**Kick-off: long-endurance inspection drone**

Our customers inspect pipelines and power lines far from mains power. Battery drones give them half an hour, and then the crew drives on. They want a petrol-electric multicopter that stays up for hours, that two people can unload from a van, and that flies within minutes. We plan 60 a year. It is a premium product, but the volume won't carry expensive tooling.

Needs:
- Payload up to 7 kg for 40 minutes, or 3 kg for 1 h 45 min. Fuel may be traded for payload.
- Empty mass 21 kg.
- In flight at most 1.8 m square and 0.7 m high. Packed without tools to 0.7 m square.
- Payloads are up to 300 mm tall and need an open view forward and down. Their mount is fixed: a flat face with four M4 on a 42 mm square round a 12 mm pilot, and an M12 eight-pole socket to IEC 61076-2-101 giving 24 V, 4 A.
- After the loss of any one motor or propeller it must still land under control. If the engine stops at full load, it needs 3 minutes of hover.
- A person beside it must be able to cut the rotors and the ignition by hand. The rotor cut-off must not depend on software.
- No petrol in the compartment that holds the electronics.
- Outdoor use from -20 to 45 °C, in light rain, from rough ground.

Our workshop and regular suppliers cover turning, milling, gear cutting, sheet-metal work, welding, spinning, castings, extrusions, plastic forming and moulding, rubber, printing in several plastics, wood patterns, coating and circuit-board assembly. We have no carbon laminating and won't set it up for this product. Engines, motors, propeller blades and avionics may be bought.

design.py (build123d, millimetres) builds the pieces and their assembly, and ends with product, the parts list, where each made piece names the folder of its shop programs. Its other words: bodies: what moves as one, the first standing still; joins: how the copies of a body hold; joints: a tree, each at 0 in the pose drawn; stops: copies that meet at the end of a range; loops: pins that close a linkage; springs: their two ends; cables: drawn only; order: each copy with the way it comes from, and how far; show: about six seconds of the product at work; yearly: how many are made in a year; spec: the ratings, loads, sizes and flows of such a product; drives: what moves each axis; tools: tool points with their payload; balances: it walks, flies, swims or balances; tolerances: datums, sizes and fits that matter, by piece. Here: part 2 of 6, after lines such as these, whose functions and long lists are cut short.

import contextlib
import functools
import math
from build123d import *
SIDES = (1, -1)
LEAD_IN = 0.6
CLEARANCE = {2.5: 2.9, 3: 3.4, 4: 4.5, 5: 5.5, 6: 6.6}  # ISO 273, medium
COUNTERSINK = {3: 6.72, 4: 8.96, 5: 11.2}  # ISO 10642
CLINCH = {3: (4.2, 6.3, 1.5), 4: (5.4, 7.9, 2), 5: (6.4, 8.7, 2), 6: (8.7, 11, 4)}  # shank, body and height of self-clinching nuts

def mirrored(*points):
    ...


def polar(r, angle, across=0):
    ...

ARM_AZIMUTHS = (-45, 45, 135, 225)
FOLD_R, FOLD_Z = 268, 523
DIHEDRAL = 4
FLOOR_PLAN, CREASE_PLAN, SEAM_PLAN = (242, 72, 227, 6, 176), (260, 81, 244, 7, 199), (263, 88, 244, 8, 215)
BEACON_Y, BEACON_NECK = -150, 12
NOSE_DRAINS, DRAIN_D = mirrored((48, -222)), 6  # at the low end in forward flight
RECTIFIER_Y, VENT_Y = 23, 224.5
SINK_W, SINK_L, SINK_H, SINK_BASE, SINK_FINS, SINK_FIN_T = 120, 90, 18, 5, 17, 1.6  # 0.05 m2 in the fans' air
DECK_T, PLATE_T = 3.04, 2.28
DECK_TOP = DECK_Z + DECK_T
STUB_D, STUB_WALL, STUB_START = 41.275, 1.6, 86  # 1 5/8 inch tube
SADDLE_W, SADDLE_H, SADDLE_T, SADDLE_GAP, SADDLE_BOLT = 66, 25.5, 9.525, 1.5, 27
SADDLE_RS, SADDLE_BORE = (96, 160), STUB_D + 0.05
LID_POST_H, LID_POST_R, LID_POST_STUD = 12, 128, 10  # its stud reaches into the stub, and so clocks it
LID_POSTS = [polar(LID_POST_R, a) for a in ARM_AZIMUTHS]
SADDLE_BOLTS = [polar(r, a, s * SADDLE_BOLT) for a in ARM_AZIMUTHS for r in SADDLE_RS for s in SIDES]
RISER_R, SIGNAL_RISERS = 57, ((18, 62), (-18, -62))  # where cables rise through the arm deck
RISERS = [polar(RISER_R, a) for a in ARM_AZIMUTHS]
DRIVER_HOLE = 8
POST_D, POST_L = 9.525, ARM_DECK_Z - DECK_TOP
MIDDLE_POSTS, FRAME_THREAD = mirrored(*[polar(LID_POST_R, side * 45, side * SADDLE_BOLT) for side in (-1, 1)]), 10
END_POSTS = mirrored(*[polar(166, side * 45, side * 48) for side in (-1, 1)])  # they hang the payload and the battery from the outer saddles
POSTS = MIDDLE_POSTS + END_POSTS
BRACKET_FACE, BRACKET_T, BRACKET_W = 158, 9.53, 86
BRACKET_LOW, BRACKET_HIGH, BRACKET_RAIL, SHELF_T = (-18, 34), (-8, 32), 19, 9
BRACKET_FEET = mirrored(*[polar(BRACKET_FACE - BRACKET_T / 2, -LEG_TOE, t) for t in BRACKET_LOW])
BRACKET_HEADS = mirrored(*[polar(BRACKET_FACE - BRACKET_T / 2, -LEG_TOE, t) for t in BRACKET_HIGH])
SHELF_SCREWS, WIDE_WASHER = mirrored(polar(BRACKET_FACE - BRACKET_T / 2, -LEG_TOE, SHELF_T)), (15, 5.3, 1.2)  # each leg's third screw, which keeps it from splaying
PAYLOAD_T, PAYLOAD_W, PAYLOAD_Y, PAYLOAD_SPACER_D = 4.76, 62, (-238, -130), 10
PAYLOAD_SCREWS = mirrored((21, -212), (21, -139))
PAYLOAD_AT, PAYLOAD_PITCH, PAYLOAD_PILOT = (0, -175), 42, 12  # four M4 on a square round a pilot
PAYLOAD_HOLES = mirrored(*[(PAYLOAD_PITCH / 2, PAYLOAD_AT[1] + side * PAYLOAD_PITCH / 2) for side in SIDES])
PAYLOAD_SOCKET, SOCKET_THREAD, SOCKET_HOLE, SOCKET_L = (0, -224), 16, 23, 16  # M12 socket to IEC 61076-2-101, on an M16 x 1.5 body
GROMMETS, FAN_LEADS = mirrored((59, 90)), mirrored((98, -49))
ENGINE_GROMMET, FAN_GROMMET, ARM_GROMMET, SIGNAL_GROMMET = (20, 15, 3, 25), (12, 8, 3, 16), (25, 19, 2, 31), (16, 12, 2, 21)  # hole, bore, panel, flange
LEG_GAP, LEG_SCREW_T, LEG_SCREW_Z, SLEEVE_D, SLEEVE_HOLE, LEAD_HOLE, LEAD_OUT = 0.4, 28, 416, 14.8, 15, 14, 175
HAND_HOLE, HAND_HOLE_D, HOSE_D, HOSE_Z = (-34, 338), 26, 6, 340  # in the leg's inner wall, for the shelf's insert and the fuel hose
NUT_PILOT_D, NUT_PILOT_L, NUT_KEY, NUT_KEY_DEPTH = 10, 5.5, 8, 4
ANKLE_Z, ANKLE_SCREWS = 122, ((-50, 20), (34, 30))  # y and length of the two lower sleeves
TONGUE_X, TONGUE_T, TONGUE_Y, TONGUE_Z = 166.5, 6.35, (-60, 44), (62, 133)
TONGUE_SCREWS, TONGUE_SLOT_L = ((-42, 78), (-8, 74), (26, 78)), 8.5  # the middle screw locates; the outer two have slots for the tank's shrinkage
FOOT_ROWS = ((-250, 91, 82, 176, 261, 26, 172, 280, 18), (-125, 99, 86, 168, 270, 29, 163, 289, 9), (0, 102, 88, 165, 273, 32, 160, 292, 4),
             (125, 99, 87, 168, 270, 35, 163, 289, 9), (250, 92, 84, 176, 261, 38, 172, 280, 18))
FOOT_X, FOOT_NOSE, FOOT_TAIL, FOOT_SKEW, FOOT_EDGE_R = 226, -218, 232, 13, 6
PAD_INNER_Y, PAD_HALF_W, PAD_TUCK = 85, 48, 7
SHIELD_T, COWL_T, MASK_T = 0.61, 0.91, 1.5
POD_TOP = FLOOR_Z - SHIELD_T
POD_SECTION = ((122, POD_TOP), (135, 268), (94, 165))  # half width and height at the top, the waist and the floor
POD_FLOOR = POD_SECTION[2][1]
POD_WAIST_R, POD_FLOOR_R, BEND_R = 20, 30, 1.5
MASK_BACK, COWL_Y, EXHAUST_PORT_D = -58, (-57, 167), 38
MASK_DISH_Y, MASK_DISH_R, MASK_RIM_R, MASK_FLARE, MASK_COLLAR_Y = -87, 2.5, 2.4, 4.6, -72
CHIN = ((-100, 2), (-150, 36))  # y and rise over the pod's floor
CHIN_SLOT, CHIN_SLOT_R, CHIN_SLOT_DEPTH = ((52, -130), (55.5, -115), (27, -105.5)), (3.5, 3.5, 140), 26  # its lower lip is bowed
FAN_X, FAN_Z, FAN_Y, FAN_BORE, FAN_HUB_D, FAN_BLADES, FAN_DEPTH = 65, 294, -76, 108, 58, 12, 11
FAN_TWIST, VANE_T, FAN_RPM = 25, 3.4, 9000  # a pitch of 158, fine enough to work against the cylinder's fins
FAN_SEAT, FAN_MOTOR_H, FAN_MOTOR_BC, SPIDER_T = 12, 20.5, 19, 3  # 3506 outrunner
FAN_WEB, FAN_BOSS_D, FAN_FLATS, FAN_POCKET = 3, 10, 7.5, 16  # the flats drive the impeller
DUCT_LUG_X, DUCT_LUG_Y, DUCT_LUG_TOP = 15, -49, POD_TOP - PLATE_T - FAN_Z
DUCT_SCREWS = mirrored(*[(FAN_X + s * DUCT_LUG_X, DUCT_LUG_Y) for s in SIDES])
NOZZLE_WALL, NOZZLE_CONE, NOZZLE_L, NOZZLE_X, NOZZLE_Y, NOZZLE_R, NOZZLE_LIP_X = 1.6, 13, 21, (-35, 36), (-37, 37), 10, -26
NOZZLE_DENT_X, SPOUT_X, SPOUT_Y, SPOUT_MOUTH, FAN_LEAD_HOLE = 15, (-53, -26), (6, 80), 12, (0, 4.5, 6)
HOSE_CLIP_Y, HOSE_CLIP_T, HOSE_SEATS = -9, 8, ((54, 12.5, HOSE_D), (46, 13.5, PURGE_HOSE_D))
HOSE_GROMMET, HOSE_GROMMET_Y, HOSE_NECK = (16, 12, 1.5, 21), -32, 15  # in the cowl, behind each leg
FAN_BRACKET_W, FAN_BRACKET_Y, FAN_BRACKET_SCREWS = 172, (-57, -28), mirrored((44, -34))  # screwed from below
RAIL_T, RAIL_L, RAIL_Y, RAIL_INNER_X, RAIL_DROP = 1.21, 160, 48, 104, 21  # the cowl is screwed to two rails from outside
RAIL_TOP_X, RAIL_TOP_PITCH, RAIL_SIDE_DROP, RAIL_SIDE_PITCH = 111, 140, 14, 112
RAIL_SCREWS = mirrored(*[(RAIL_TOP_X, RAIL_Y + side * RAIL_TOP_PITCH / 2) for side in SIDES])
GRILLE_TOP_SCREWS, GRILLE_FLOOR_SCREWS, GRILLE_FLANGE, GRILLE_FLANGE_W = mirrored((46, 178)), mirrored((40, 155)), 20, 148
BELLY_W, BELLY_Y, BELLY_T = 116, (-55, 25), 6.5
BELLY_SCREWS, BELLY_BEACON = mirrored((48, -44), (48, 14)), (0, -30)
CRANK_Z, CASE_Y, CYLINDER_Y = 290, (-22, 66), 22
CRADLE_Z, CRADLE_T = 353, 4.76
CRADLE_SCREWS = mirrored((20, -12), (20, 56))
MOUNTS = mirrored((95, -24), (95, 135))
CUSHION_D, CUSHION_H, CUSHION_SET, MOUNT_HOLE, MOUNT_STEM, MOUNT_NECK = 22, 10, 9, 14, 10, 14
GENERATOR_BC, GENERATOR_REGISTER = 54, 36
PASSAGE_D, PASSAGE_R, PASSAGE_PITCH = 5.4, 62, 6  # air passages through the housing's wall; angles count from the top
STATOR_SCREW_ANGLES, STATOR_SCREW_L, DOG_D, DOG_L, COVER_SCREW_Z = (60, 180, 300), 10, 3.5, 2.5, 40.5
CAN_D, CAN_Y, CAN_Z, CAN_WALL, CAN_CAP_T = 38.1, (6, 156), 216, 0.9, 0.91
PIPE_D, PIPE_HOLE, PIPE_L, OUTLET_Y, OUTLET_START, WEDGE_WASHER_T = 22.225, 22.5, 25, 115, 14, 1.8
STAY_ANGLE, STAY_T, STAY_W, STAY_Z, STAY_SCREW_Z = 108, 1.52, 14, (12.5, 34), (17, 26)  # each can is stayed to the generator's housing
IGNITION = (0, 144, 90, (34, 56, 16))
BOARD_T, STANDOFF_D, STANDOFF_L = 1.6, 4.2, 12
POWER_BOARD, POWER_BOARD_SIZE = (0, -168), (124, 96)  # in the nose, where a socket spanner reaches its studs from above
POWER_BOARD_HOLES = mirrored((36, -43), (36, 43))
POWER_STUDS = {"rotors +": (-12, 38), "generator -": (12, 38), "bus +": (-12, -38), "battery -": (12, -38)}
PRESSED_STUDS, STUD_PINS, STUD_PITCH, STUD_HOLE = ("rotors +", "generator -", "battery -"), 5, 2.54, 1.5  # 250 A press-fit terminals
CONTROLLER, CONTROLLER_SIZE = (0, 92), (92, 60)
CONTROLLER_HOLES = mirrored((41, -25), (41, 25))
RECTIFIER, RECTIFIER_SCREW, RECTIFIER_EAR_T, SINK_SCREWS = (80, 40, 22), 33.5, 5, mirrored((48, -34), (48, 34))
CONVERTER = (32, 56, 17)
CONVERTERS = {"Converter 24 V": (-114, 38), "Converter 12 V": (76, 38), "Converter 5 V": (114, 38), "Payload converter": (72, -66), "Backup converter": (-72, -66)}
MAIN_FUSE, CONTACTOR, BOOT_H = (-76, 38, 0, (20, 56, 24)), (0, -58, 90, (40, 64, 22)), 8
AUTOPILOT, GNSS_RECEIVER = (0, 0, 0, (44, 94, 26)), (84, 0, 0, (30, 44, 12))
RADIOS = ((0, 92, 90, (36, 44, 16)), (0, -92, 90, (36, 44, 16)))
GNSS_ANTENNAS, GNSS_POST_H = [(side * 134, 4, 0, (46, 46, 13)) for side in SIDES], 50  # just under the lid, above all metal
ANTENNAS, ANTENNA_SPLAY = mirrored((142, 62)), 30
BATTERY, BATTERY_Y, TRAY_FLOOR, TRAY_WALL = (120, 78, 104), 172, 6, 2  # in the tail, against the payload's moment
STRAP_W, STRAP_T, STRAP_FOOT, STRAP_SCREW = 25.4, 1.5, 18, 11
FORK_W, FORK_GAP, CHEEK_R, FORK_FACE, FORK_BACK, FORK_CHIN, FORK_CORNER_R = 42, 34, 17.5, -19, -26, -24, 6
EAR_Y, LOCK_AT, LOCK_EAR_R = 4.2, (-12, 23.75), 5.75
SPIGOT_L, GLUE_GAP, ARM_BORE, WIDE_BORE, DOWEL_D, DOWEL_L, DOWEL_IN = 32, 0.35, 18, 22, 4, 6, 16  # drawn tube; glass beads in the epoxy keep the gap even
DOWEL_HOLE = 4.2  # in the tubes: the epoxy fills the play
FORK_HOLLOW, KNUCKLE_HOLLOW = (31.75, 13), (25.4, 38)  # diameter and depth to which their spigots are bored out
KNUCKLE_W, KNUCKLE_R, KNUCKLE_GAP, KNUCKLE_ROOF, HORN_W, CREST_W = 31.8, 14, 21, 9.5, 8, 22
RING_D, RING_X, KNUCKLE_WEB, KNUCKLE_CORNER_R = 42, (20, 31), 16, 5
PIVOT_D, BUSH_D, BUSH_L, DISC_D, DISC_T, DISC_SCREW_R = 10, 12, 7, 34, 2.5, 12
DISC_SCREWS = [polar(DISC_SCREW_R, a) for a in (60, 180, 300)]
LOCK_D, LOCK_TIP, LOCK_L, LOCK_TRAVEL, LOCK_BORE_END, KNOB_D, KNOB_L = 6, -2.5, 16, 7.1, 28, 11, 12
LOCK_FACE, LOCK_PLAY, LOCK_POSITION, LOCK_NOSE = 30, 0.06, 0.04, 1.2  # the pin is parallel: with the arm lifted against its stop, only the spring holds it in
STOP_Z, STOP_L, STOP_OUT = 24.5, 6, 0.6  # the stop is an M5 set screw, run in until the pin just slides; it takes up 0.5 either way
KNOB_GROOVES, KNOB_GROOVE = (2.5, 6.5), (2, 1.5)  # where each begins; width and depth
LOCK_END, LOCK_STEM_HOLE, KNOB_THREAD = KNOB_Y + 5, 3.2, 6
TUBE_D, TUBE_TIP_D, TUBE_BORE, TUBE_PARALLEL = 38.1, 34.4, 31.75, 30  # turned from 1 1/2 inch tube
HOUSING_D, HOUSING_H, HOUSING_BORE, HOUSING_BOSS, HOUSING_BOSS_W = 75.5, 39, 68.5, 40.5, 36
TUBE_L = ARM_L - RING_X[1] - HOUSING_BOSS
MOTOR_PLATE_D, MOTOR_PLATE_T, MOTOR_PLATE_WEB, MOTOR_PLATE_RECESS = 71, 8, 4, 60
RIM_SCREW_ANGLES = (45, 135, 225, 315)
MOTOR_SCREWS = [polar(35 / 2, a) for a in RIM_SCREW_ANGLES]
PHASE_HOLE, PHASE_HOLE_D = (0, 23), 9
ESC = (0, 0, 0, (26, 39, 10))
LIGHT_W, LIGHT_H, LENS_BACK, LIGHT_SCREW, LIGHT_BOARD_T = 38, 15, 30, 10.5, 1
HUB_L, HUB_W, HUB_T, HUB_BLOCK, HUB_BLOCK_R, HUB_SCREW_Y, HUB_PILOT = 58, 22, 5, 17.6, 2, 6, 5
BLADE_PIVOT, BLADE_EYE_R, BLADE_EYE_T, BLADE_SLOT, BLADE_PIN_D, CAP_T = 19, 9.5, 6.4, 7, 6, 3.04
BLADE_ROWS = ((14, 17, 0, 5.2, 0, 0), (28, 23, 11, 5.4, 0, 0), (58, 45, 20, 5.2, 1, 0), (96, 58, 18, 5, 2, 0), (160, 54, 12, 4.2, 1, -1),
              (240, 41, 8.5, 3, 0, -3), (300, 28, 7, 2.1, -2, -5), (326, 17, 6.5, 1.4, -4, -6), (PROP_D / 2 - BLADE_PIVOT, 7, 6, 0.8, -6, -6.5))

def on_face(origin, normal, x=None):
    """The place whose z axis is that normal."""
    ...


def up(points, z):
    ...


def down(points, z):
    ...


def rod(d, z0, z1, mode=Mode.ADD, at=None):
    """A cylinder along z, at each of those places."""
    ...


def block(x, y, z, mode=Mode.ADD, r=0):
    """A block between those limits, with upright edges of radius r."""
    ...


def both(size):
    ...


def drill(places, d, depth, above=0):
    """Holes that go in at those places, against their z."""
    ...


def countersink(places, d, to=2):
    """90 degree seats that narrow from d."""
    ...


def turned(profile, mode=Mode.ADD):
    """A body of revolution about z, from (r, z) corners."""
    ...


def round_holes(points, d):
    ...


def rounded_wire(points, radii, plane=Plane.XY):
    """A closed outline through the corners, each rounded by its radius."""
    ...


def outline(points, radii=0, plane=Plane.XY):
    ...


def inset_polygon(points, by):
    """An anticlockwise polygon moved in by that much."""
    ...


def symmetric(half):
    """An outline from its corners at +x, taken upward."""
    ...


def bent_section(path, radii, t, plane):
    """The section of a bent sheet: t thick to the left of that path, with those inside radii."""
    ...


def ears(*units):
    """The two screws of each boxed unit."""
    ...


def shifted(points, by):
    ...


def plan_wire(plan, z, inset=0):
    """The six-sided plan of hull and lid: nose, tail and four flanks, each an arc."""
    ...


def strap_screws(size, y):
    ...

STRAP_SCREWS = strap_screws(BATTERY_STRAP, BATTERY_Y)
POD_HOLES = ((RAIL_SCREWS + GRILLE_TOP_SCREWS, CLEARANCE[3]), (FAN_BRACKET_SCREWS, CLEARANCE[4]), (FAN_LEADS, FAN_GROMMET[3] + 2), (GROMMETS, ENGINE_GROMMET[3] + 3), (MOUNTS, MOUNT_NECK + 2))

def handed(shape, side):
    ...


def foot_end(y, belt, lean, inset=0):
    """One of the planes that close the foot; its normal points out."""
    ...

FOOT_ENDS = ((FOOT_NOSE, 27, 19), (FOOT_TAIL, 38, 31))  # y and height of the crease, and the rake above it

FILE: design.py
def make_tongue():
    """Drawn flat: x is the aircraft's y, y its z."""
    (y0, y1), (z0, z1) = TONGUE_Y, TONGUE_Z
    with BuildPart() as tongue:
        with BuildSketch():
            add(outline([(y0, z0), (y1, z0), (y1, z1), (y0, z1)], (11, 11, 6, 6)))
            round_holes([(y, ANKLE_Z) for y, _ in ANKLE_SCREWS], NUT_PILOT_D + 0.3)
            round_holes(TONGUE_SCREWS[1:2], CLEARANCE[5])
            with Locations(*TONGUE_SCREWS[::2]):
                SlotOverall(TONGUE_SLOT_L, CLEARANCE[5], mode=Mode.SUBTRACT)
            with Locations(((y0 + y1) / 2, 110)):
                SlotOverall(54, 26, mode=Mode.SUBTRACT)
        extrude(amount=TONGUE_T)
    return tongue.part


def make_sole_pad(end, side=1):
    """A wedge under the foot's nose (end -1) or tail, with a lattice that softens the landing."""
    y, belt, _ = FOOT_ENDS[end > 0]
    plan = lambda half, z: outline([(FOOT_X - half, end * PAD_INNER_Y), (FOOT_X + half, end * PAD_INNER_Y), (FOOT_X + half, end * 260), (FOOT_X - half, end * 260)], 0, Plane.XY.offset(z))
    with BuildPart() as pad:
        loft([plan(PAD_HALF_W - PAD_TUCK, 0), plan(PAD_HALF_W + 1, 17)], ruled=True)
        split(bisect_by=foot_end(y, belt, -30, 0.4), keep=Keep.BOTTOM)
        with BuildSketch(Plane.YZ.offset(FOOT_X)):
            with BuildLine():
                sole = Spline(*[(row[0], row[8] - 0.1) for row in FOOT_ROWS])
                Polyline(sole @ 1, (250, 30), (-250, 30), sole @ 0)
            make_face()
            for k in range(4):
                middle, height = end * (184 - 19 * k), 7.4 - 1.1 * k
                Polygon((middle - height, 2), (middle + height, 2), (middle, 2 + height), align=None)
        extrude(amount=60, both=True, mode=Mode.SUBTRACT)
        if side < 0:
            mirror(about=Plane.YZ, mode=Mode.REPLACE)
    return pad.part


# ================================================================ engine pod
def pod_wire(y, inset=0, side=0, top=0, floor=0, top_r=5, chin=0):
    """The pod's section at y, drawn in at the sides, the top, the floor and the chin's corners, less a wall of inset."""
    (top_x, top_z), (waist_x, waist_z), (floor_x, floor_z) = POD_SECTION
    slope = (waist_x - floor_x) / (waist_z - floor_z)
    half = [(floor_x - side - chin + slope * floor, floor_z + floor), (waist_x - side, waist_z), (top_x - side, top_z - top)]
    radii = [POD_FLOOR_R - inset, POD_WAIST_R - inset, top_r - inset]
    return rounded_wire(inset_polygon(symmetric(half), inset), radii + radii[::-1], Plane.XZ.offset(-y))


def fan_place(side):
    """On the face of a fan's hub, z forward."""
    return on_face((side * FAN_X, FAN_Y, FAN_Z), (0, -1, 0))


def bell_mouth(grow=0):
    r, dish, floor = FAN_BORE / 2, FAN_Y - MASK_DISH_Y, FAN_Y - MASK_COLLAR_Y - 3
    rim = r + MASK_FLARE + 0.3
    corners = [(0, floor - grow), (r + grow - 0.1, floor - grow), (r + grow + 0.2, dish - grow), (rim + grow, dish - grow), (rim + grow + 0.1, dish + 4), (0, dish + 4)]
    with BuildPart() as mouth:
        revolve(outline(corners, (0, grow, MASK_FLARE - grow, grow, 0, 0), Plane.XZ), Axis.Z)
    return mouth.part


@functools.cache
def mask_form(inset=0, back=0):
    """The pod's front as a solid, less a wall of inset: skirt, chin, swept rim, dish and two bell mouths."""
    with BuildPart() as dish:
        add(Solid.make_loft([pod_wire(MASK_DISH_Y + inset, -inset, 7, 17 + 0.2 * inset, 56 + 0.4 * inset, 10, 8), pod_wire(-152, -inset, 5.7, 5, 23, 10, 4)], ruled=True))
        fillet(dish.faces().sort_by(Axis.Y)[-1].edges(), MASK_DISH_R + inset)
    with BuildPart() as mask:
        add(Solid.make_loft([pod_wire(MASK_BACK + back, inset), pod_wire(CHIN[0][0], inset, 0.8, 0.8, CHIN[0][1]), pod_wire(CHIN[1][0], inset, 1.8, 1.8, CHIN[1][1])], ruled=True))
        with BuildSketch(Plane.YZ):  # the rim sweeps back at the height of the fans
            with Locations((-106 - 190, FAN_Z - 2)):
                Circle(190 + inset)
        extrude(amount=150, both=True, mode=Mode.SUBTRACT)
        add(dish.part, mode=Mode.SUBTRACT)
        with Locations(*[fan_place(side) for side in SIDES]):
            add(bell_mouth(inset), mode=Mode.SUBTRACT)
        fillet(mask.faces().filter_by(GeomType.CYLINDER).sort_by(lambda face: face.bounding_box().size.Z)[-1].edges(), MASK_RIM_R - 0.8 * inset)
    return mask.part


def chin_slot():
    return outline(symmetric(CHIN_SLOT), CHIN_SLOT_R + CHIN_SLOT_R[::-1], Plane.XY.offset(POD_FLOOR))


def chin_place():
    """Inside the chin, over its slot."""
    (y0, z0), (y1, z1) = CHIN
    return Pos(0, y0, POD_FLOOR + z0 + MASK_T) * Rot(math.degrees(math.atan((z1 - z0) / (y1 - y0))), 0, 0) * Pos(0, -21)


def make_fan_mask():
    with BuildPart() as mask:
        add(mask_form())
        add(mask_form(MASK_T, 1), mode=Mode.SUBTRACT)
        rod(FAN_BORE + 8, -12, FAN_Y - MASK_COLLAR_Y, Mode.SUBTRACT, [fan_place(side) for side in SIDES])
        extrude(chin_slot(), CHIN_SLOT_DEPTH, dir=(0, 0, 1), mode=Mode.SUBTRACT)
    return mask.part


POD_LEAN, POD_TUCK = (math.degrees(math.atan2(a[0] - b[0], b[1] - a[1])) for a, b in zip(POD_SECTION[1:], POD_SECTION))


def on_flank(drop, inside=0):
    """x and z on the cowl's upper flank, that far down it from the shield."""
    x, z = polar(drop, POD_LEAN - 90)
    return POD_SECTION[0][0] - inside / math.cos(math.radians(POD_LEAN)) + x, POD_TOP + z


def cowl_screw_places(inside, y=RAIL_Y, sides=SIDES):
    (x, z), (nx, nz) = on_flank(RAIL_SIDE_DROP), polar(1, POD_LEAN)
    return [on_face((side * x, y + end * RAIL_SIDE_PITCH / 2, z), (side * nx, 0, nz)) * Pos(0, 0, -inside) for side in sides for end in SIDES]


def exhaust_ports():
    """The silencers blow out through these"""
    (x, z), (nx, nz) = POD_SECTION[1], polar(1, POD_TUCK)
    return [on_face((side * (x + (z - CAN_Z) * nz / nx), OUTLET_Y, CAN_Z), (side * nx, 0, nz)) for side in SIDES]


# Bent sheets: the path, the inside radii, the thickness.
_cowl_half, _cowl_radii = [POD_SECTION[2], POD_SECTION[1], on_flank(0.6)], [POD_FLOOR_R - COWL_T, POD_WAIST_R - COWL_T]
COWL = ([(-x, z) for x, z in _cowl_half[::-1]] + _cowl_half, _cowl_radii[::-1] + _cowl_radii, COWL_T)
RAIL = ([on_flank(RAIL_DROP, COWL_T), on_flank(0, COWL_T), (RAIL_INNER_X, POD_TOP)], (BEND_R,), RAIL_T)
GRILLE = ([(COWL_Y[1] - GRILLE_FLANGE, POD_FLOOR + COWL_T), (COWL_Y[1], POD_FLOOR + COWL_T), (COWL_Y[1], POD_TOP - COWL_T), (COWL_Y[1] + GRILLE_FLANGE, POD_TOP - COWL_T)], (BEND_R, BEND_R), COWL_T)


def strap_bends(size):
    half, top = size[0] / 2 + 0.4, size[2]
    return [(-half - STRAP_FOOT, 0), (-half, 0), (-half, top), (half, top), (half, 0), (half + STRAP_FOOT, 0)], [BEND_R] * 4, STRAP_T


def hose_port(side, y=HOSE_GROMMET_Y):
    (x, z), (nx, nz) = on_flank(POD_TOP - HOSE_Z), polar(1, POD_LEAN)
    return on_face((side * x, y, z), (side * nx, 0, nz))


def make_cowl():
    with BuildPart() as cowl:
        extrude(bent_section(*COWL, Plane.XZ.offset(-COWL_Y[0])), COWL_Y[1] - COWL_Y[0], dir=(0, 1, 0))
        drill(cowl_screw_places(0), CLEARANCE[3] + 0.4, 2, 1)
        drill(exhaust_ports(), EXHAUST_PORT_D, 2, 1)
        drill([hose_port(side) for side in SIDES], HOSE_GROMMET[0], 2, 1)  # the fuel hoses pass behind the legs, and their grommets slide in along the neck
        with BuildSketch(*[Plane(hose_port(side, COWL_Y[0])) for side in SIDES]):
            Rectangle(2 * (HOSE_GROMMET_Y - COWL_Y[0]), HOSE_NECK)
        extrude(amount=2, both=True, mode=Mode.SUBTRACT)
        drill(down(BELLY_SCREWS, POD_FLOOR), CLINCH[3][0], 2)
        drill(down(GRILLE_FLOOR_SCREWS, POD_FLOOR), CLEARANCE[3], 2)
        drill(down([BELLY_BEACON], POD_FLOOR), 8, 2)
    return cowl.part


def rail_seats():
    """For self-clinching nuts."""
    return up(shifted(RAIL_SCREWS[::2], (0, -RAIL_Y)), POD_TOP) + cowl_screw_places(COWL_T, 0, [1])


def make_cowl_rail():
    """The left one, with its middle on y = 0."""
    with BuildPart() as rail:
        extrude(bent_section(*RAIL, Plane.XZ), RAIL_L / 2, both=True)
        drill(rail_seats(), CLINCH[3][0], 2, 1)
    return rail.part


def make_grille():
    """Lets the cooling air out at the back of the pod"""
    rear = Plane.XZ.offset(-COWL_Y[1])
    with BuildPart() as grille:
        extrude(bent_section(*GRILLE, Plane.YZ), GRILLE_FLANGE_W / 2, both=True)
        with BuildSketch(rear):
            add(outline(symmetric(((73, POD_FLOOR + 8), (94, POD_FLOOR + 8), (132, POD_SECTION[1][1]), (119.5, POD_TOP - 7), (73, POD_TOP - 7))), (0, 14, 18, 4, 0, 0, 4, 18, 14, 0)))
        extrude(amount=COWL_T)
        with BuildSketch(rear):
            with Locations((0, 310)):
                with GridLocations(14, 0, 15, 1):
                    SlotOverall(108, 9, rotation=90)
            with Locations((0, 214)):
                with GridLocations(14, 0, 13, 1):
                    SlotOverall(64, 9, rotation=90)
        extrude(amount=COWL_T, mode=Mode.SUBTRACT)
        drill(up(GRILLE_TOP_SCREWS, POD_TOP), CLEARANCE[3] + 0.4, 2)
        drill(down(GRILLE_FLOOR_SCREWS, POD_FLOOR + COWL_T), CLINCH[3][0], 2)
    return grille.part


def make_heat_shield():
    with BuildPart() as shield:
        with BuildSketch():
            add(outline(symmetric(((119, MASK_BACK - 6), (119, COWL_Y[1]), (GRILLE_FLANGE_W / 2, COWL_Y[1]), (GRILLE_FLANGE_W / 2, COWL_Y[1] + GRILLE_FLANGE))), 5))
            with Locations((0, RECTIFIER_Y)):
                RectangleRounded(SINK_W + 3, SINK_L + 3, 2, mode=Mode.SUBTRACT)
            for points, d in (*POD_HOLES, (MIDDLE_POSTS[2:] + END_POSTS[2:], 9)):
                round_holes(points, d)
        extrude(amount=SHIELD_T)
    return shield.part


def make_belly_fairing():
    """Hangs under z = 0."""
    with BuildPart() as fairing:
        block(both(BELLY_W), BELLY_Y, (-BELLY_T, 0), r=8)
        chamfer(fairing.edges().group_by(Axis.Z)[0], 1.5)
        drill(down(BELLY_SCREWS, -BELLY_T), CLEARANCE[3], BELLY_T)
        drill(down(BELLY_SCREWS, -BELLY_T), 6.6, 2.5)
        drill(down([BELLY_BEACON], -BELLY_T), BEACON_NECK + 0.2, BELLY_T)
    return fairing.part


DUCT_BACK = -(FAN_SEAT + FAN_MOTOR_H + SPIDER_T)
FAN_MOTOR_SCREWS = [polar(FAN_MOTOR_BC / 2, a) for a in (0, 90, 180, 270)]


def duct_lugs():
    return [on_face((side * DUCT_LUG_X, DUCT_LUG_TOP, FAN_Y - DUCT_LUG_Y), (0, 1, 0)) for side in SIDES]


def make_fan_duct():
    """In the fan's coordinates: z forward, y up. Its mouth slips over the mask's collar"""
    r, socket, collar = FAN_BORE / 2, FAN_BORE / 2 + MASK_T + 0.15, FAN_Y - MASK_COLLAR_Y - 0.2
    with BuildPart() as duct:
        for side in SIDES:
            block((side * (DUCT_LUG_X - 5), side * (DUCT_LUG_X + 5)), (r - 6, DUCT_LUG_TOP), (DUCT_BACK, FAN_Y - DUCT_LUG_Y + 6))
        turned([(0, DUCT_BACK), (r + 2.2, DUCT_BACK), (r + 2.2, -10), (socket + 1.8, -7), (socket + 1.8, 2), (0, 2)])
        rod(2 * r, DUCT_BACK, 2, Mode.SUBTRACT)
        rod(2 * socket, collar, 2, Mode.SUBTRACT)
        with BuildSketch(Plane.XY.offset(DUCT_BACK)):
            Circle(19)
            with PolarLocations(r / 2 + 1, 3, start_angle=90):
                Rectangle(r, 8)
            round_holes(FAN_MOTOR_SCREWS, CLEARANCE[3])
            round_holes([(0, 0)], 7)
        extrude(amount=SPIDER_T)
        drill(duct_lugs(), 4, 8)
    return duct.part


def nozzle_form(wall):
    """The air's way through the left nozzle, with a wall round it."""
    (x0, x1), (y0, y1), r = NOZZLE_X, NOZZLE_Y, FAN_BORE / 2 + wall
    mouth = rounded_wire([(-r, -r), (r, -r), (r, r), (-r, r)], r - 0.5)
    throat = rounded_wire([(x0 - wall, y0 - wall), (x1 + wall, y0 - wall), (x1 + wall, y1 + wall), (x0 - wall, y1 + wall)], NOZZLE_R + wall)
    return Solid.make_loft([mouth, Pos(0, 0, -NOZZLE_CONE) * throat], ruled=True), throat


@functools.cache
def make_fan_nozzle(side):
    """In the fan's coordinates, behind z = 0, where it is bonded to the duct. It ends 3 short of the jacket, which moves with the engine"""
    if side < 0:
        return handed(make_fan_nozzle(1), side)
    w, top, (x0, x1), (y0, y1) = NOZZLE_WALL, NOZZLE_Y[1], SPOUT_X, SPOUT_Y
    with BuildPart() as air:
        add(nozzle_form(0)[0])
        block((NOZZLE_DENT_X - w, 70), (top, 70), (0, -NOZZLE_L), Mode.SUBTRACT)
        block((x0 + w, x1 - w), (y0 + w, y1 - w), (-w, w - NOZZLE_CONE))
        block((x0 + w, x1 - w), (y1 - w - SPOUT_MOUTH, y1 - w), (-w, -NOZZLE_CONE))
    with BuildPart() as nozzle:
        add(nozzle_form(w + 0.6)[0])
        extrude(Pos(0, 0, -NOZZLE_CONE) * Face(nozzle_form(w)[1], [nozzle_form(0)[1]]), NOZZLE_L - NOZZLE_CONE, dir=(0, 0, -1))
        block((-70, NOZZLE_LIP_X), both(140), (-NOZZLE_CONE, -NOZZLE_L), Mode.SUBTRACT)  # some air passes over the crankcase, to the carburettor and the generator
        block((NOZZLE_DENT_X, 70), (top + w, 70), (-w, -NOZZLE_L), Mode.SUBTRACT)  # under the engine's front mount
        block(SPOUT_X, SPOUT_Y, (0, -NOZZLE_CONE))
        clip = Plane.XZ.offset(-HOSE_CLIP_Y)
        extrude(outline([(NOZZLE_X[1] + 1, -1), (55, -1), (59.5, -6), (59.5, -15), (NOZZLE_X[1] + 1, -16)], 0, clip), HOSE_CLIP_T / 2, both=True)
        for x, z, d in HOSE_SEATS:  # the hoses snap in from behind
            rod(d + 0.2, *both(HOSE_CLIP_T), Mode.SUBTRACT, [on_face((x, HOSE_CLIP_Y, -z), (0, 1, 0))])
        add(air.part, mode=Mode.SUBTRACT)
        x, z, d = FAN_LEAD_HOLE
        drill([on_face((x, 60, -z), (0, 1, 0))], d, 25)
        x, y = FAN_BRACKET_SCREWS[0]
        drill([on_face((x - FAN_X, 60, FAN_Y - y - DUCT_BACK), (0, 1, 0))], 8.5, 120)  # for the bracket's screw and its key
    return nozzle.part

def make_fan_bracket():
    """Ties the two ducts together and hangs them under the deck"""
    with BuildPart() as bracket:
        block(both(FAN_BRACKET_W), FAN_BRACKET_Y, (0, PLATE_T), r=4)
        drill(up(FAN_BRACKET_SCREWS, PLATE_T), CLEARANCE[4], PLATE_T)
        drill(up(DUCT_SCREWS, PLATE_T), CLEARANCE[3], PLATE_T)
        countersink(up(DUCT_SCREWS, PLATE_T), COUNTERSINK[3])
    return bracket.part


def fan_boss(play=0):
    with BuildSketch() as boss:
        Circle((FAN_BOSS_D + play) / 2)
        Rectangle(FAN_FLATS + play, 2 * FAN_BOSS_D, mode=Mode.INTERSECT)
    return boss.sketch


def make_impeller():
    """Printed solid and balanced on a mandrel. It stands in the intake, and its blades' roots see 0.9 MPa at 9,000 rpm."""
    back, hub = -1.5 - FAN_DEPTH, FAN_HUB_D / 2 + 1
    with BuildPart() as impeller:
        vane = outline([(hub - 1, -VANE_T / 2), (FAN_BORE / 2 - 1.2, -VANE_T / 2), (FAN_BORE / 2 - 1.2, VANE_T / 2), (hub - 1, VANE_T / 2)], 0, Plane.XY.offset(back))
        with PolarLocations(0, FAN_BLADES, start_angle=1 - FAN_TWIST):
            add(Solid.extrude_linear_with_rotation(vane, (0, 0, back), (0, 0, FAN_DEPTH), FAN_TWIST))
        rod(2 * hub, back, -1.5)
        rod(2 * hub - 6, back, -FAN_SEAT, Mode.SUBTRACT)
        rod(2 * hub - 6, FAN_WEB - FAN_SEAT, 0, Mode.SUBTRACT)
        rod(FAN_POCKET + 5, FAN_WEB - FAN_SEAT, -1.5)
        rod(FAN_POCKET, FAN_WEB - FAN_SEAT, 0, Mode.SUBTRACT)
        extrude(fan_boss(0.2), back, mode=Mode.SUBTRACT)
    return impeller.part


def make_fan_cap():
    spigot_r = FAN_POCKET / 2 - 0.1
    with BuildPart() as cap:
        turned([(0, 0), (FAN_HUB_D / 2 - 0.5, 0), (FAN_HUB_D / 2, -0.5), (FAN_HUB_D / 2, -1.5), (spigot_r, -1.5), (spigot_r, -4), (5.8, -4), (5.8, -1), (0, -1)])
    return cap.part


# ================================================================ frame
DECK_UNITS = [*[(name, (x, y, 0, CONVERTER)) for name, (x, y) in CONVERTERS.items()], ("Main fuse", MAIN_FUSE), ("Rotor contactor", CONTACTOR)]
ARM_DECK_UNITS = [("Autopilot", AUTOPILOT), ("GNSS receiver", GNSS_RECEIVER), ("Main radio", RADIOS[0]), ("Backup radio", RADIOS[1])]
DECK_STUDS, ARM_DECK_STUDS = (ears(*[unit for _, unit in units]) for units in (DECK_UNITS, ARM_DECK_UNITS))
BOARD_SCREWS = shifted(POWER_BOARD_HOLES, POWER_BOARD) + shifted(CONTROLLER_HOLES, CONTROLLER)
RECTIFIER_SCREWS = mirrored((RECTIFIER_SCREW, RECTIFIER_Y))
# Holes for self-clinching studs, standoffs and nuts are drilled to size.
DECK_DRILLED = ((DECK_STUDS, 3), (STRAP_SCREWS, 4), (BOARD_SCREWS, STANDOFF_D), (GRILLE_TOP_SCREWS, CLINCH[3][0]), (FAN_BRACKET_SCREWS, CLINCH[4][0]), (PAYLOAD_SCREWS, CLINCH[5][0]), (MOUNTS, CLINCH[6][0]))
ARM_DECK_DRILLED = ((ARM_DECK_STUDS + ears(*GNSS_ANTENNAS), 3), (SADDLE_BOLTS, CLINCH[5][0]))
TOP_PLATE_DRILLED = ((LID_POSTS, CLINCH[4][0]),)
DECK_WINDOWS = ((0, -68, 58, 76), (0, 112, 66, 74), (0, 199, 62, 70), (MAIN_FUSE[0], MAIN_FUSE[1], 24, 50), *[(x, y, 24, 50) for x, y in CONVERTERS.values()],  # x, y, width, length
                *[(x, y, 20, 44) for x, y in mirrored((146, 16))], *[(x, y, 30, 24) for x, y in mirrored((96, 100))], *[(x, y, 24, 22) for x, y in mirrored((54, 202))])


def windows(*sizes):
    for x, y, w, h in sizes:
        with Locations((x, y)):
            RectangleRounded(w, h, 8, mode=Mode.SUBTRACT)


def make_lower_deck():
    with BuildPart() as deck:
        with BuildSketch():
            add(Face(plan_wire(FLOOR_PLAN, 0, 2)))
            for points, d in (*DECK_DRILLED, (POSTS + BRACKET_FEET + shifted(SINK_SCREWS, (0, RECTIFIER_Y)), CLEARANCE[4]), (SHELF_SCREWS, CLEARANCE[5]), (ANTENNAS, 6.6), (RAIL_SCREWS, CLEARANCE[3]),
                              (GROMMETS, ENGINE_GROMMET[0]), (FAN_LEADS, FAN_GROMMET[0]), ([PAYLOAD_SOCKET], SOCKET_HOLE), (NOSE_DRAINS, DRAIN_D)):
                round_holes(points, d)
            windows(*DECK_WINDOWS)
            with Locations((0, RECTIFIER_Y)):  # the rectifier sits on the sink itself
                RectangleRounded(RECTIFIER[0] + 3, RECTIFIER[1] + 3, 3, mode=Mode.SUBTRACT)
        extrude(amount=DECK_T)
    return deck.part


def make_arm_deck():
    tip, half = SADDLE_RS[1] + 10, SADDLE_W / 2 + 1
    x, y = END_POSTS[0]
    front = [(72, -120), (x - 9, y - 7), (x + 9, y - 7), polar(tip, -45, -half), polar(tip, -45, half), (146, -74), (170, -24)]
    side = front + [(x, -y) for x, y in front[::-1]]
    with BuildPart() as deck:
        with BuildSketch():
            add(outline(symmetric(side), 5))
            for points, d in (*ARM_DECK_DRILLED, (POSTS + BRACKET_HEADS, CLEARANCE[4]), (RISERS, ARM_GROMMET[0]), (SIGNAL_RISERS, SIGNAL_GROMMET[0])):
                round_holes(points, d)
            round_holes(SHELF_SCREWS, DRIVER_HOLE)
            windows((-88, 0, 50, 70), (0, 0, 30, 76), (0, 92, 38, 30), (0, -92, 38, 30), (140, 4, 36, 36), (-144, 4, 30, 36), (84, 0, 44, 36), *[(x, y, 24, 22) for x, y in mirrored((118, 54))])
            with PolarLocations(LID_POST_R, 4, start_angle=45):  # under the stubs
                RectangleRounded(46, 32, 8, mode=Mode.SUBTRACT)
        extrude(amount=PLATE_T)
    return deck.part


def make_top_plate():
    tip, half = SADDLE_RS[1] + 9, SADDLE_W / 2 + 1
    with BuildPart() as plate:
        with BuildSketch():
            add(outline([p for a in ARM_AZIMUTHS for p in (polar(92, a, -half), polar(tip, a, -half), polar(tip, a, half), polar(92, a, half))], (20, 6, 6, 20) * 4))
            Circle(62, mode=Mode.SUBTRACT)
            for points, d in (*TOP_PLATE_DRILLED, (SADDLE_BOLTS, CLEARANCE[5]), (MIDDLE_POSTS, DRIVER_HOLE)):
                round_holes(points, d)
        extrude(amount=PLATE_T)
    return plate.part


def saddle_bolt_places():
    return [on_face((side * SADDLE_BOLT, SADDLE_H, SADDLE_T / 2), (0, 1, 0)) for side in SIDES]


def make_saddle():
    """A slit clamp round the stub, whose axis is z; one of its two bolts draws the slit shut."""
    with BuildPart() as saddle:
        with BuildSketch():
            RectangleRounded(SADDLE_W, 2 * SADDLE_H, 1)
            Circle(SADDLE_BORE / 2, mode=Mode.SUBTRACT)
            with Locations((SADDLE_W / 2, 0)):
                Rectangle(SADDLE_W, SADDLE_GAP, mode=Mode.SUBTRACT)
        extrude(amount=SADDLE_T)
        drill(saddle_bolt_places(), CLEARANCE[5], 2 * SADDLE_H)
    return saddle.part


def post_ends():
    return [Pos(0, 0, POST_L), Rot(180, 0, 0)]


def make_post():
    with BuildPart() as post:
        rod(POST_D, 0, POST_L)
        drill(post_ends(), 4, FRAME_THREAD)
    return post.part


def bracket_holes():
    """Places, thread and depth. The bracket is drawn flat: x aft along the hull's flank, y up."""
    middle = BRACKET_T / 2
    return [([Pos(side * LEG_SCREW_T, LEG_SCREW_Z - DECK_TOP, BRACKET_T) for side in SIDES], 6, BRACKET_T),
            ([on_face((t, 0, middle), (0, -1, 0)) for t in BRACKET_LOW] + [on_face((t, POST_L, middle), (0, 1, 0)) for t in BRACKET_HIGH], 4, FRAME_THREAD)]


def shelf_holes():
    """Places and diameter: for the shelf screw in the lower rail, and for its key in the upper."""
    return [([on_face((SHELF_T, 0, BRACKET_T / 2), (0, -1, 0))], CLEARANCE[5]), ([on_face((SHELF_T, POST_L, BRACKET_T / 2), (0, 1, 0))], CLEARANCE[6])]


def make_leg_bracket():
    half = BRACKET_W / 2
    with BuildPart() as bracket:
        with BuildSketch():
            add(outline([(-half, 0), (half, 0), (half, POST_L), (-17, POST_L), (-half, 48)], 3))
            add(outline([(-18, BRACKET_RAIL), (18, BRACKET_RAIL), (18, 48), (32, 58), (32, POST_L - BRACKET_RAIL), (-9, POST_L - BRACKET_RAIL), (-24, 54), (-18, 46)], 4), mode=Mode.SUBTRACT)
        extrude(amount=BRACKET_T)
        for places, size, depth in bracket_holes():
            drill(places, size, depth)
        for places, d in shelf_holes():
            drill(places, d, BRACKET_RAIL + 1)
    return bracket.part


PAYLOAD_SUNK = 0.2  # the screws' heads lie under the payload's seat


def make_payload_plate():
    with BuildPart() as plate:
        with BuildSketch():
            add(outline(symmetric(((PAYLOAD_W / 2, PAYLOAD_Y[0]), (PAYLOAD_W / 2, PAYLOAD_Y[1]))), (16, 5, 5, 16)))
            round_holes(PAYLOAD_SCREWS, CLEARANCE[5])
            round_holes(PAYLOAD_HOLES, 4)
            round_holes([PAYLOAD_AT], PAYLOAD_PILOT)
            round_holes([PAYLOAD_SOCKET], SOCKET_THREAD)
        extrude(amount=PAYLOAD_T)
        countersink(down(PAYLOAD_SCREWS, 0), COUNTERSINK[5] + 2 * PAYLOAD_SUNK)
    return plate.part


def make_battery_tray():
    w, l = BATTERY[0] + 0.6, BATTERY[1] + 0.6
    with BuildPart() as tray:
        block(both(w + 2 * TRAY_WALL), both(l + 2 * TRAY_WALL), (0, 25), r=5)
        block(both(w), both(l), (TRAY_FLOOR, 25), Mode.SUBTRACT, 3)
        block(both(w + 10), both(STRAP_W + 1), (TRAY_FLOOR, 25), Mode.SUBTRACT)
        for side in SIDES:  # the strap stands in these notches
            block((side * (w / 2 - 1), side * w), both(STRAP_W + 1), (0, 25), Mode.SUBTRACT)
        drill(up(shifted(GRILLE_TOP_SCREWS, (0, -BATTERY_Y)), TRAY_FLOOR), 7.5, TRAY_FLOOR)  # over the grille's nuts, which locate it
        block(both(64), both(56), (0, TRAY_FLOOR), Mode.SUBTRACT, 8)
    return tray.part


def make_foam_pad(size):
    with BuildPart() as pad:
        block(both(size[0]), both(size[1]), (0, size[2]), r=3)
    return pad.part


def make_strap(size):
    with BuildPart() as strap:
        extrude(bent_section(*strap_bends(size), Plane.XZ), STRAP_W / 2, both=True)
        drill(up(strap_screws(size, 0), STRAP_T), CLEARANCE[4], STRAP_T)
    return strap.part


def sink_section():
    pitch = (SINK_W - SINK_FIN_T) / (SINK_FINS - 1)
    teeth = [p for k in range(SINK_FINS) for x in [k * pitch - SINK_W / 2] for p in ((x, -SINK_BASE), (x, -SINK_H), (x + SINK_FIN_T, -SINK_H), (x + SINK_FIN_T, -SINK_BASE))]
    return [(-SINK_W / 2, 0), *teeth[1:-1], (SINK_W / 2, 0)]


def make_heat_sink():
    with BuildPart() as sink:
        extrude(outline(sink_section(), 0, Plane.XZ), SINK_L / 2, both=True)
        drill(up(mirrored((RECTIFIER_SCREW, 0)), 0), 5, SINK_BASE)
        drill(up(SINK_SCREWS, 0), 4, SINK_BASE)
    return sink.part


def make_board(size, holes):
    with BuildPart() as board:
        with BuildSketch():
            RectangleRounded(*size, 3)
            round_holes(holes, 3.2)
        extrude(amount=BOARD_T)
    return board.part


def make_power_board():
    with BuildPart() as board:
        add(make_board(POWER_BOARD_SIZE, POWER_BOARD_HOLES))
        with Locations(*[POWER_STUDS[name] for name in PRESSED_STUDS]), GridLocations(STUD_PITCH, STUD_PITCH, STUD_PINS, STUD_PINS):
            Hole(STUD_HOLE / 2)
    return board.part


# ================================================================ arm fold
FORK_SPIGOT_D = STUB_D - 2 * STUB_WALL - GLUE_GAP
TUBE_SPIGOT_D = TUBE_BORE - GLUE_GAP
STUB_L = FOLD_R + FORK_BACK - STUB_START
ALONG_X = Rot(0, 90, 0)


def side_place(side, y, at=(0, 0)):
    """On a face of the fold at that distance from its middle, looking out."""
    return on_face((at[0], side * y, at[1]), (0, side, 0), (1, 0, 0))


def spigot(d, shoulder, way):
    """Along x, with a lead-in."""
    rod(d, shoulder, shoulder + way * (SPIGOT_L - LEAD_IN), at=[ALONG_X])
    with Locations(on_face((shoulder + way * (SPIGOT_L - LEAD_IN / 2), 0, 0), (way, 0, 0))):
        Cone(d / 2, d / 2 - LEAD_IN, LEAD_IN)


def pin_place(x, d, turn=0):
    """Where a dowel enters a tube of that diameter from above."""
    return Rot(turn, 0, 0) * Pos(x, 0, d / 2)


def stub_holes():
    """Places and diameter: for the fork's dowel and for the lid post's stud."""
    return [([pin_place(STUB_L - DOWEL_IN, STUB_D)], DOWEL_HOLE), ([pin_place(LID_POST_R - STUB_START, STUB_D)], 4.3)]


def make_stub():
    """Along x from its inner end."""
    with BuildPart() as stub:
        rod(STUB_D, 0, STUB_L, at=[ALONG_X])
        rod(STUB_D - 2 * STUB_WALL, 0, STUB_L, Mode.SUBTRACT, [ALONG_X])
        for places, d in stub_holes():
            drill(places, d, 5)
    return stub.part


def disc_screw_places(side, y):
    return [side_place(side, y, at) for at in DISC_SCREWS]


STOP_SEAT = on_face((FORK_BACK, 0, STOP_Z), (-1, 0, 0))


def make_fork():
    half, ear_top = FORK_W / 2, LOCK_AT[1] + LOCK_EAR_R
    nose = LOCK_AT[0] + LOCK_EAR_R
    with BuildPart() as fork:
        with BuildSketch(Plane.XZ):  # cheeks
            Circle(CHEEK_R)
            add(outline([(FORK_FACE, -CHEEK_R), (0, -CHEEK_R), (0, CHEEK_R), (FORK_FACE, CHEEK_R)]))
        extrude(amount=half, both=True)
        ear = [(FORK_FACE, CHEEK_R - 1), (nose + 4, CHEEK_R - 1), (nose + 4, CHEEK_R), (nose, CHEEK_R), (nose, ear_top), (FORK_FACE, ear_top)]
        extrude(outline(ear, (0, 0, 0, 3.3, LOCK_EAR_R, 0), Plane.XZ.offset(-EAR_Y)), half - EAR_Y, dir=(0, 1, 0))
        block((FORK_FACE, 40), both(FORK_GAP), (-30, CHEEK_R + 0.5), Mode.SUBTRACT, FORK_CORNER_R)
        head = [(8, FORK_CHIN), (15, -CHEEK_R), (half, -CHEEK_R), (half, ear_top), (-7, ear_top), (-7, half), (-15, CHEEK_R), (-half, CHEEK_R), (-half, -CHEEK_R), (-15, -CHEEK_R), (-8, FORK_CHIN)]
        extrude(outline(head, (3, 6, 0, 0, 2, 6, 6, 0, 0, 6, 3), Plane.YZ.offset(FORK_BACK)), FORK_FACE - FORK_BACK, dir=(1, 0, 0))
        rod(2 * LOCK_EAR_R - 0.5, half, LOCK_FACE, at=[side_place(1, 0, LOCK_AT)])  # barrel of the lock
        spigot(FORK_SPIGOT_D, FORK_BACK, -1)
        rod(WIDE_BORE, FORK_BACK - SPIGOT_L, FORK_FACE + 4, Mode.SUBTRACT, [ALONG_X])
        drill([on_face((FORK_BACK - SPIGOT_L, 0, 0), (-1, 0, 0))], *FORK_HOLLOW)
        drill([side_place(1, half)], PIVOT_D, FORK_W)
        drill([p for side in SIDES for p in disc_screw_places(side, half)], 3, half - FORK_GAP / 2 + 1)
        drill([side_place(-1, -EAR_Y, LOCK_AT)], LOCK_D, LOCK_BORE_END - EAR_Y)
        drill([side_place(1, LOCK_FACE, LOCK_AT)], LOCK_STEM_HOLE, 3)
        drill([STOP_SEAT], 5, FORK_FACE - FORK_BACK)
        drill([pin_place(FORK_BACK - DOWEL_IN, FORK_SPIGOT_D)], DOWEL_D, 9)
    return fork.part


def in_arm(x, z):
    """A point of the fork in the open arm's coordinates."""
    return polar(x, -DIHEDRAL, z)


def make_knuckle():
    (ring0, ring1), r, top = RING_X, KNUCKLE_R, LOCK_AT[1] + LOCK_EAR_R - 0.5
    with BuildPart() as knuckle:
        with BuildSketch(Plane.XZ):
            Circle(r)
            add(outline([(0, -r), (ring0, -r), (ring0, -24), (ring1, -24), (ring1, 24), (ring0, 24), (ring0, r), (0, r)], (0, 3.3, 0, 0, 0, 0, 3.3, 0)))
        extrude(amount=RING_D / 2, both=True)
        for side in SIDES:
            block((-20, ring0), (side * KNUCKLE_W / 2, side * 40), (-30, 30), Mode.SUBTRACT)
        with BuildSketch(Plane.YZ.offset(ring0)):
            Circle(40)
            Circle(RING_D / 2, mode=Mode.SUBTRACT)
        extrude(amount=ring1 - ring0, mode=Mode.SUBTRACT)
        crest = outline([(1, 0), (1, 25), (12, 25), (12, r), (16, r), (16, 0)], (0, 5.5, 5.5, 3.3, 0, 0))
        horn = outline([in_arm(FORK_FACE + STOP_OUT, 18.5), in_arm(FORK_FACE + STOP_OUT, top), in_arm(-7, top), (ring0, RING_D / 2), (ring0, 0), (0, 0), (-2, 12)], (0, 1, 8, 0, 0, 0, 0))  # thrust presses its tip on the stop screw
        for shape, root, width in ((crest, (1, r), CREST_W), (horn, (-5, r - 1), HORN_W)):
            with BuildSketch(Plane.XZ) as rib:
                Circle(r)
                add(shape)
                fillet(rib.vertices().sort_by_distance(root)[0], 3.3)
            extrude(amount=width / 2, both=True)
        block((-30, KNUCKLE_WEB), both(KNUCKLE_GAP), (-30, KNUCKLE_ROOF), Mode.SUBTRACT, KNUCKLE_CORNER_R)  # the cables bend here
        spigot(TUBE_SPIGOT_D, ring1, 1)
        rod(ARM_BORE, KNUCKLE_WEB - KNUCKLE_CORNER_R, ring1 + SPIGOT_L, Mode.SUBTRACT, [ALONG_X])
        drill([on_face((ring1 + SPIGOT_L, 0, 0), (1, 0, 0))], *KNUCKLE_HOLLOW)
        drill([side_place(1, KNUCKLE_W / 2)], BUSH_D, KNUCKLE_W)
        drill([side_place(1, HORN_W / 2, in_arm(*LOCK_AT))], LOCK_D, HORN_W)
        drill([pin_place(ring1 + DOWEL_IN, TUBE_SPIGOT_D)], DOWEL_D, 9)
    return knuckle.part


def disc_profile():
    r, stub = PIVOT_D / 2 - 0.015, -(FORK_W / 2 - KNUCKLE_GAP / 2 - 0.5)
    return [(0, stub), (r - 0.6, stub), (r, stub + 0.6), (r, 0), (DISC_D / 2, 0), (DISC_D / 2, DISC_T - 0.5), (DISC_D / 2 - 0.5, DISC_T), (0, DISC_T)]


def make_pivot_disc():
    with BuildPart() as disc:
        turned(disc_profile())
        drill(up(DISC_SCREWS, DISC_T), CLEARANCE[3], DISC_T)
        countersink(up(DISC_SCREWS, DISC_T), COUNTERSINK[3])
    return disc.part


def lock_pin_profile():
    """z from the middle of the fold. Its shoulder ends the pull."""
    r, shoulder = (LOCK_D - LOCK_PLAY) / 2, LOCK_BORE_END - LOCK_TRAVEL
    return [(0, LOCK_TIP), (r - LEAD_IN, LOCK_TIP), (r, LOCK_TIP + LOCK_NOSE), (r, LOCK_TIP + LOCK_L), (2, LOCK_TIP + LOCK_L), (2, shoulder), (1.5, shoulder), (1.5, LOCK_END - 0.4), (1.1, LOCK_END), (0, LOCK_END)]


def make_lock_pin():
    with BuildPart() as pin:
        turned(lock_pin_profile())
    return pin.part


def knob_profile():
    r = KNOB_D / 2
    return [(0, 0), (r - 0.5, 0), (r, 0.5), (r, KNOB_L - 0.8), (r - 0.8, KNOB_L), (0, KNOB_L)]


def make_lock_knob():
    with BuildPart() as knob:
        turned(knob_profile())
        for z in KNOB_GROOVES:  # for the fingertips
            turned([(KNOB_D / 2 - KNOB_GROOVE[1], z), (KNOB_D, z), (KNOB_D, z + KNOB_GROOVE[0]), (KNOB_D / 2 - KNOB_GROOVE[1], z + KNOB_GROOVE[0])], Mode.SUBTRACT)
        drill([Rot(180, 0, 0)], 3, KNOB_THREAD)
    return knob.part


def make_ring(d, bore, height):
    with BuildPart() as ring:
        rod(d, 0, height)
        rod(bore, 0, height, Mode.SUBTRACT)
    return ring.part


def tube_pins(cant):
    """The tube lies along z; its -x is the arm's up."""
    tip_d = TUBE_TIP_D + (TUBE_D - TUBE_TIP_D) * DOWEL_IN / (TUBE_L - TUBE_PARALLEL)
    return [ALONG_X.inverse() * pin_place(DOWEL_IN, TUBE_D), ALONG_X.inverse() * pin_place(TUBE_L - DOWEL_IN, tip_d, cant)]


def make_arm_tube(cant):
    with BuildPart() as tube:
        turned([(TUBE_BORE / 2, 0), (TUBE_D / 2, 0), (TUBE_D / 2, TUBE_PARALLEL), (TUBE_TIP_D / 2, TUBE_L), (TUBE_BORE / 2, TUBE_L)])
        drill(tube_pins(cant), DOWEL_HOLE, 5, 1)
    return tube.part


# ================================================================ rotor pair
def rim_screw_places(z, r):
    return [on_face((*polar(r, a), z), (*polar(1, a), 0)) for a in RIM_SCREW_ANGLES]


def housing_screw_places():
    return [p for side in SIDES for p in rim_screw_places(side * (HOUSING_H - MOTOR_PLATE_T) / 2, HOUSING_D / 2 - 0.15)]


def make_motor_housing():
    with BuildPart() as housing:
        with BuildSketch() as plan:
            Circle(HOUSING_D / 2)
            with Locations((-HOUSING_BOSS / 2, 0)):
                Rectangle(HOUSING_BOSS, HOUSING_BOSS_W)
            fillet(plan.vertices().group_by(Axis.X)[1], 6)
        extrude(amount=HOUSING_H / 2, both=True)
        spigot(TUBE_SPIGOT_D, -HOUSING_BOSS, -1)
        rod(HOUSING_BORE, *both(HOUSING_H), Mode.SUBTRACT)
        drill([Pos(0, 0, HOUSING_H / 2), Pos(0, 0, -HOUSING_H / 2) * Rot(180, 0, 0)], MOTOR_PLATE_D, MOTOR_PLATE_T)
        chamfer(housing.edges().filter_by(GeomType.CIRCLE).filter_by(lambda e: abs(e.radius - MOTOR_PLATE_D / 2) < 0.01 and abs(e.center().Z) > HOUSING_H / 2 - 1), LEAD_IN / 2)
        rod(WIDE_BORE, -HOUSING_BOSS - SPIGOT_L, -20, Mode.SUBTRACT, [ALONG_X])
        with BuildSketch(Plane.YZ.offset(25)):
            SlotOverall(LIGHT_W, LIGHT_H)
        extrude(amount=15, mode=Mode.SUBTRACT)
        drill(housing_screw_places(), CLEARANCE[3], 3)
        countersink(housing_screw_places(), COUNTERSINK[3])
        drill(housing_screw_places(), COUNTERSINK[3], 0, 1)
        drill([pin_place(-HOUSING_BOSS - DOWEL_IN, TUBE_SPIGOT_D)], DOWEL_D, 7)
    return housing.part


ESC_SCREWS = [(y, x) for x, y in ears(ESC)]


def motor_plate_profile():
    """The motor stands on z = 0; the controller lies in the recess below."""
    r = MOTOR_PLATE_D / 2 - 0.03
    return [(6, 0), (r, 0), (r, 0.5 - MOTOR_PLATE_T), (r - 0.5, -MOTOR_PLATE_T), (MOTOR_PLATE_RECESS / 2, -MOTOR_PLATE_T), (MOTOR_PLATE_RECESS / 2, -MOTOR_PLATE_WEB), (6, -MOTOR_PLATE_WEB)]


def make_motor_plate():
    with BuildPart() as plate:
        turned(motor_plate_profile())
        drill(up(MOTOR_SCREWS, 0), CLEARANCE[4], MOTOR_PLATE_WEB)
        countersink(down(MOTOR_SCREWS, -MOTOR_PLATE_WEB), COUNTERSINK[4])
        drill(up(ESC_SCREWS, 0), 3, MOTOR_PLATE_WEB)
        drill(up([PHASE_HOLE], 0), PHASE_HOLE_D, MOTOR_PLATE_WEB)
        drill(rim_screw_places(-MOTOR_PLATE_T / 2, MOTOR_PLATE_D / 2), 3, 7)
    return plate.part


LIGHT_SCREWS = mirrored((LIGHT_SCREW, 0))


def make_lens():
    """Its back lies on z = 0; its face follows the housing."""
    with BuildPart() as lens:
        with BuildSketch():
            SlotOverall(LIGHT_W - 0.3, LIGHT_H - 0.3)
        extrude(amount=10)
        with Locations(Pos(0, 0, -LENS_BACK) * Rot(90, 0, 0)):
            Cylinder(HOUSING_D / 2 + 1, LIGHT_H, mode=Mode.INTERSECT)
        block(both(14.6), both(10), (0, 2.4), Mode.SUBTRACT, 2)
        drill(down(LIGHT_SCREWS, 0), 1.8, 6.1)
    return lens.part


def make_light_board():
    with BuildPart() as board:
        with BuildSketch():
            SlotOverall(LIGHT_W - 1, LIGHT_H - 1.5)
            round_holes(LIGHT_SCREWS, 2.4)
        extrude(amount=LIGHT_BOARD_T)
    return board.part


HUB_SCREWS, BLADE_PIVOTS = [(0, side * HUB_SCREW_Y) for side in SIDES], mirrored((BLADE_PIVOT, 0))


def make_hub():
    with BuildPart() as hub:
        with BuildSketch():
            SlotOverall(HUB_L, HUB_W)
        extrude(amount=HUB_T)
        block(both(HUB_BLOCK), both(HUB_W), (HUB_T, HUB_T + BLADE_SLOT), r=HUB_BLOCK_R)  # its corners stop the blades
        drill(up(HUB_SCREWS, HUB_T + BLADE_SLOT), CLEARANCE[4], 20)
        drill(up([(0, 0)], HUB_T + BLADE_SLOT), HUB_PILOT, 20)
        drill(up(BLADE_PIVOTS, HUB_T), 5, HUB_T)
    return hub.part


def make_hub_cap():
    with BuildPart() as cap:
        with BuildSketch():
            SlotOverall(HUB_L, HUB_W)
            round_holes(HUB_SCREWS, CLEARANCE[4])
            round_holes(BLADE_PIVOTS, BLADE_PIN_D)  # reamed, so that the pins work in double shear
        extrude(amount=CAP_T)
    return cap.part


def aerofoil(station, chord, angle, thick, sweep, droop):
    """A cambered section whose leading edge is at +y; the neck's is symmetric."""
    camber = 0.045 * chord * min(1, (station - BLADE_ROWS[0][0]) / 44)
    spots = [1 - math.cos(math.pi * k / 14) for k in range(8)]
    half = lambda s: thick * (1.3 * math.sqrt(s) * (1 - s) + 0.06 * s)
    point = lambda s, way: Vector(station, *shifted([polar(chord * (0.5 - s), angle, camber * (4 * s * (1 - s) - 0.6) + way * half(s))], (sweep, droop))[0])
    skin = Edge.make_spline([point(s, 1) for s in spots[::-1]] + [point(s, -1) for s in spots[1:]], parameters=list(range(15)))
    return Wire([skin, Edge.make_line(skin @ 1, skin @ 0)])


def make_blade(hand):
    """Along x from its pivot. Hand 1 lifts when it turns anticlockwise."""
    with BuildPart() as blade:
        add(Solid.make_loft([aerofoil(*row) for row in BLADE_ROWS]))
        with BuildSketch():
            add(outline([(-BLADE_EYE_R, -BLADE_EYE_R), (17, -BLADE_EYE_R), (17, BLADE_EYE_R), (-BLADE_EYE_R, BLADE_EYE_R)], (BLADE_EYE_R, 0, 0, BLADE_EYE_R)))
            Circle(BLADE_PIN_D / 2 + 0.1, mode=Mode.SUBTRACT)
        extrude(amount=BLADE_EYE_T / 2, both=True)
        if hand < 0:
            mirror(about=Plane.XZ, mode=Mode.REPLACE)
    return blade.part


# ================================================================ power unit
CRADLE_TAPPED = {3: ears(IGNITION)}
GENERATOR_SCREWS = [polar(GENERATOR_BC / 2, a) for a in (45, 135, 225, 315)]
GENERATOR_VENTS, HUB_VENTS = [polar(45, 45 * k + 22.5) for k in range(8)], [polar(23, 60 * k + 30) for k in range(6)]

PASSAGES = [polar(PASSAGE_R, a) for a in range(0, 360, PASSAGE_PITCH) if a not in (*STATOR_SCREW_ANGLES, STAY_ANGLE, 360 - STAY_ANGLE)]
GENERATOR = on_face((0, CASE_Y[1], CRANK_Z), (0, 1, 0), (0, 0, 1))  # z aft along the crank, x up


def make_cradle():
    (x, front), (_, rear) = MOUNTS[0], MOUNTS[2]
    side = [(x + 14, front - 14), (x + 14, front + 14), (79, front + 14), (49, 22), (49, rear - 26), (x - 14, rear - 14), (x + 14, rear - 14), (x + 14, rear + 17)]
    with BuildPart() as cradle:
        with BuildSketch():
            add(outline(symmetric([(x - 30, front), (x - 14, front - 14), *side]), 6))
            round_holes(MOUNTS, MOUNT_HOLE)
            round_holes(CRADLE_SCREWS, CLEARANCE[6])
            round_holes(CRADLE_TAPPED[3], 3)
            for y, w, h, r in ((22, 56, 48, 10), (100, 56, 72, 3)):  # the generator stands up into the second
                with Locations((0, y)):
                    RectangleRounded(w, h, r, mode=Mode.SUBTRACT)
        extrude(amount=CRADLE_T)
    return cradle.part
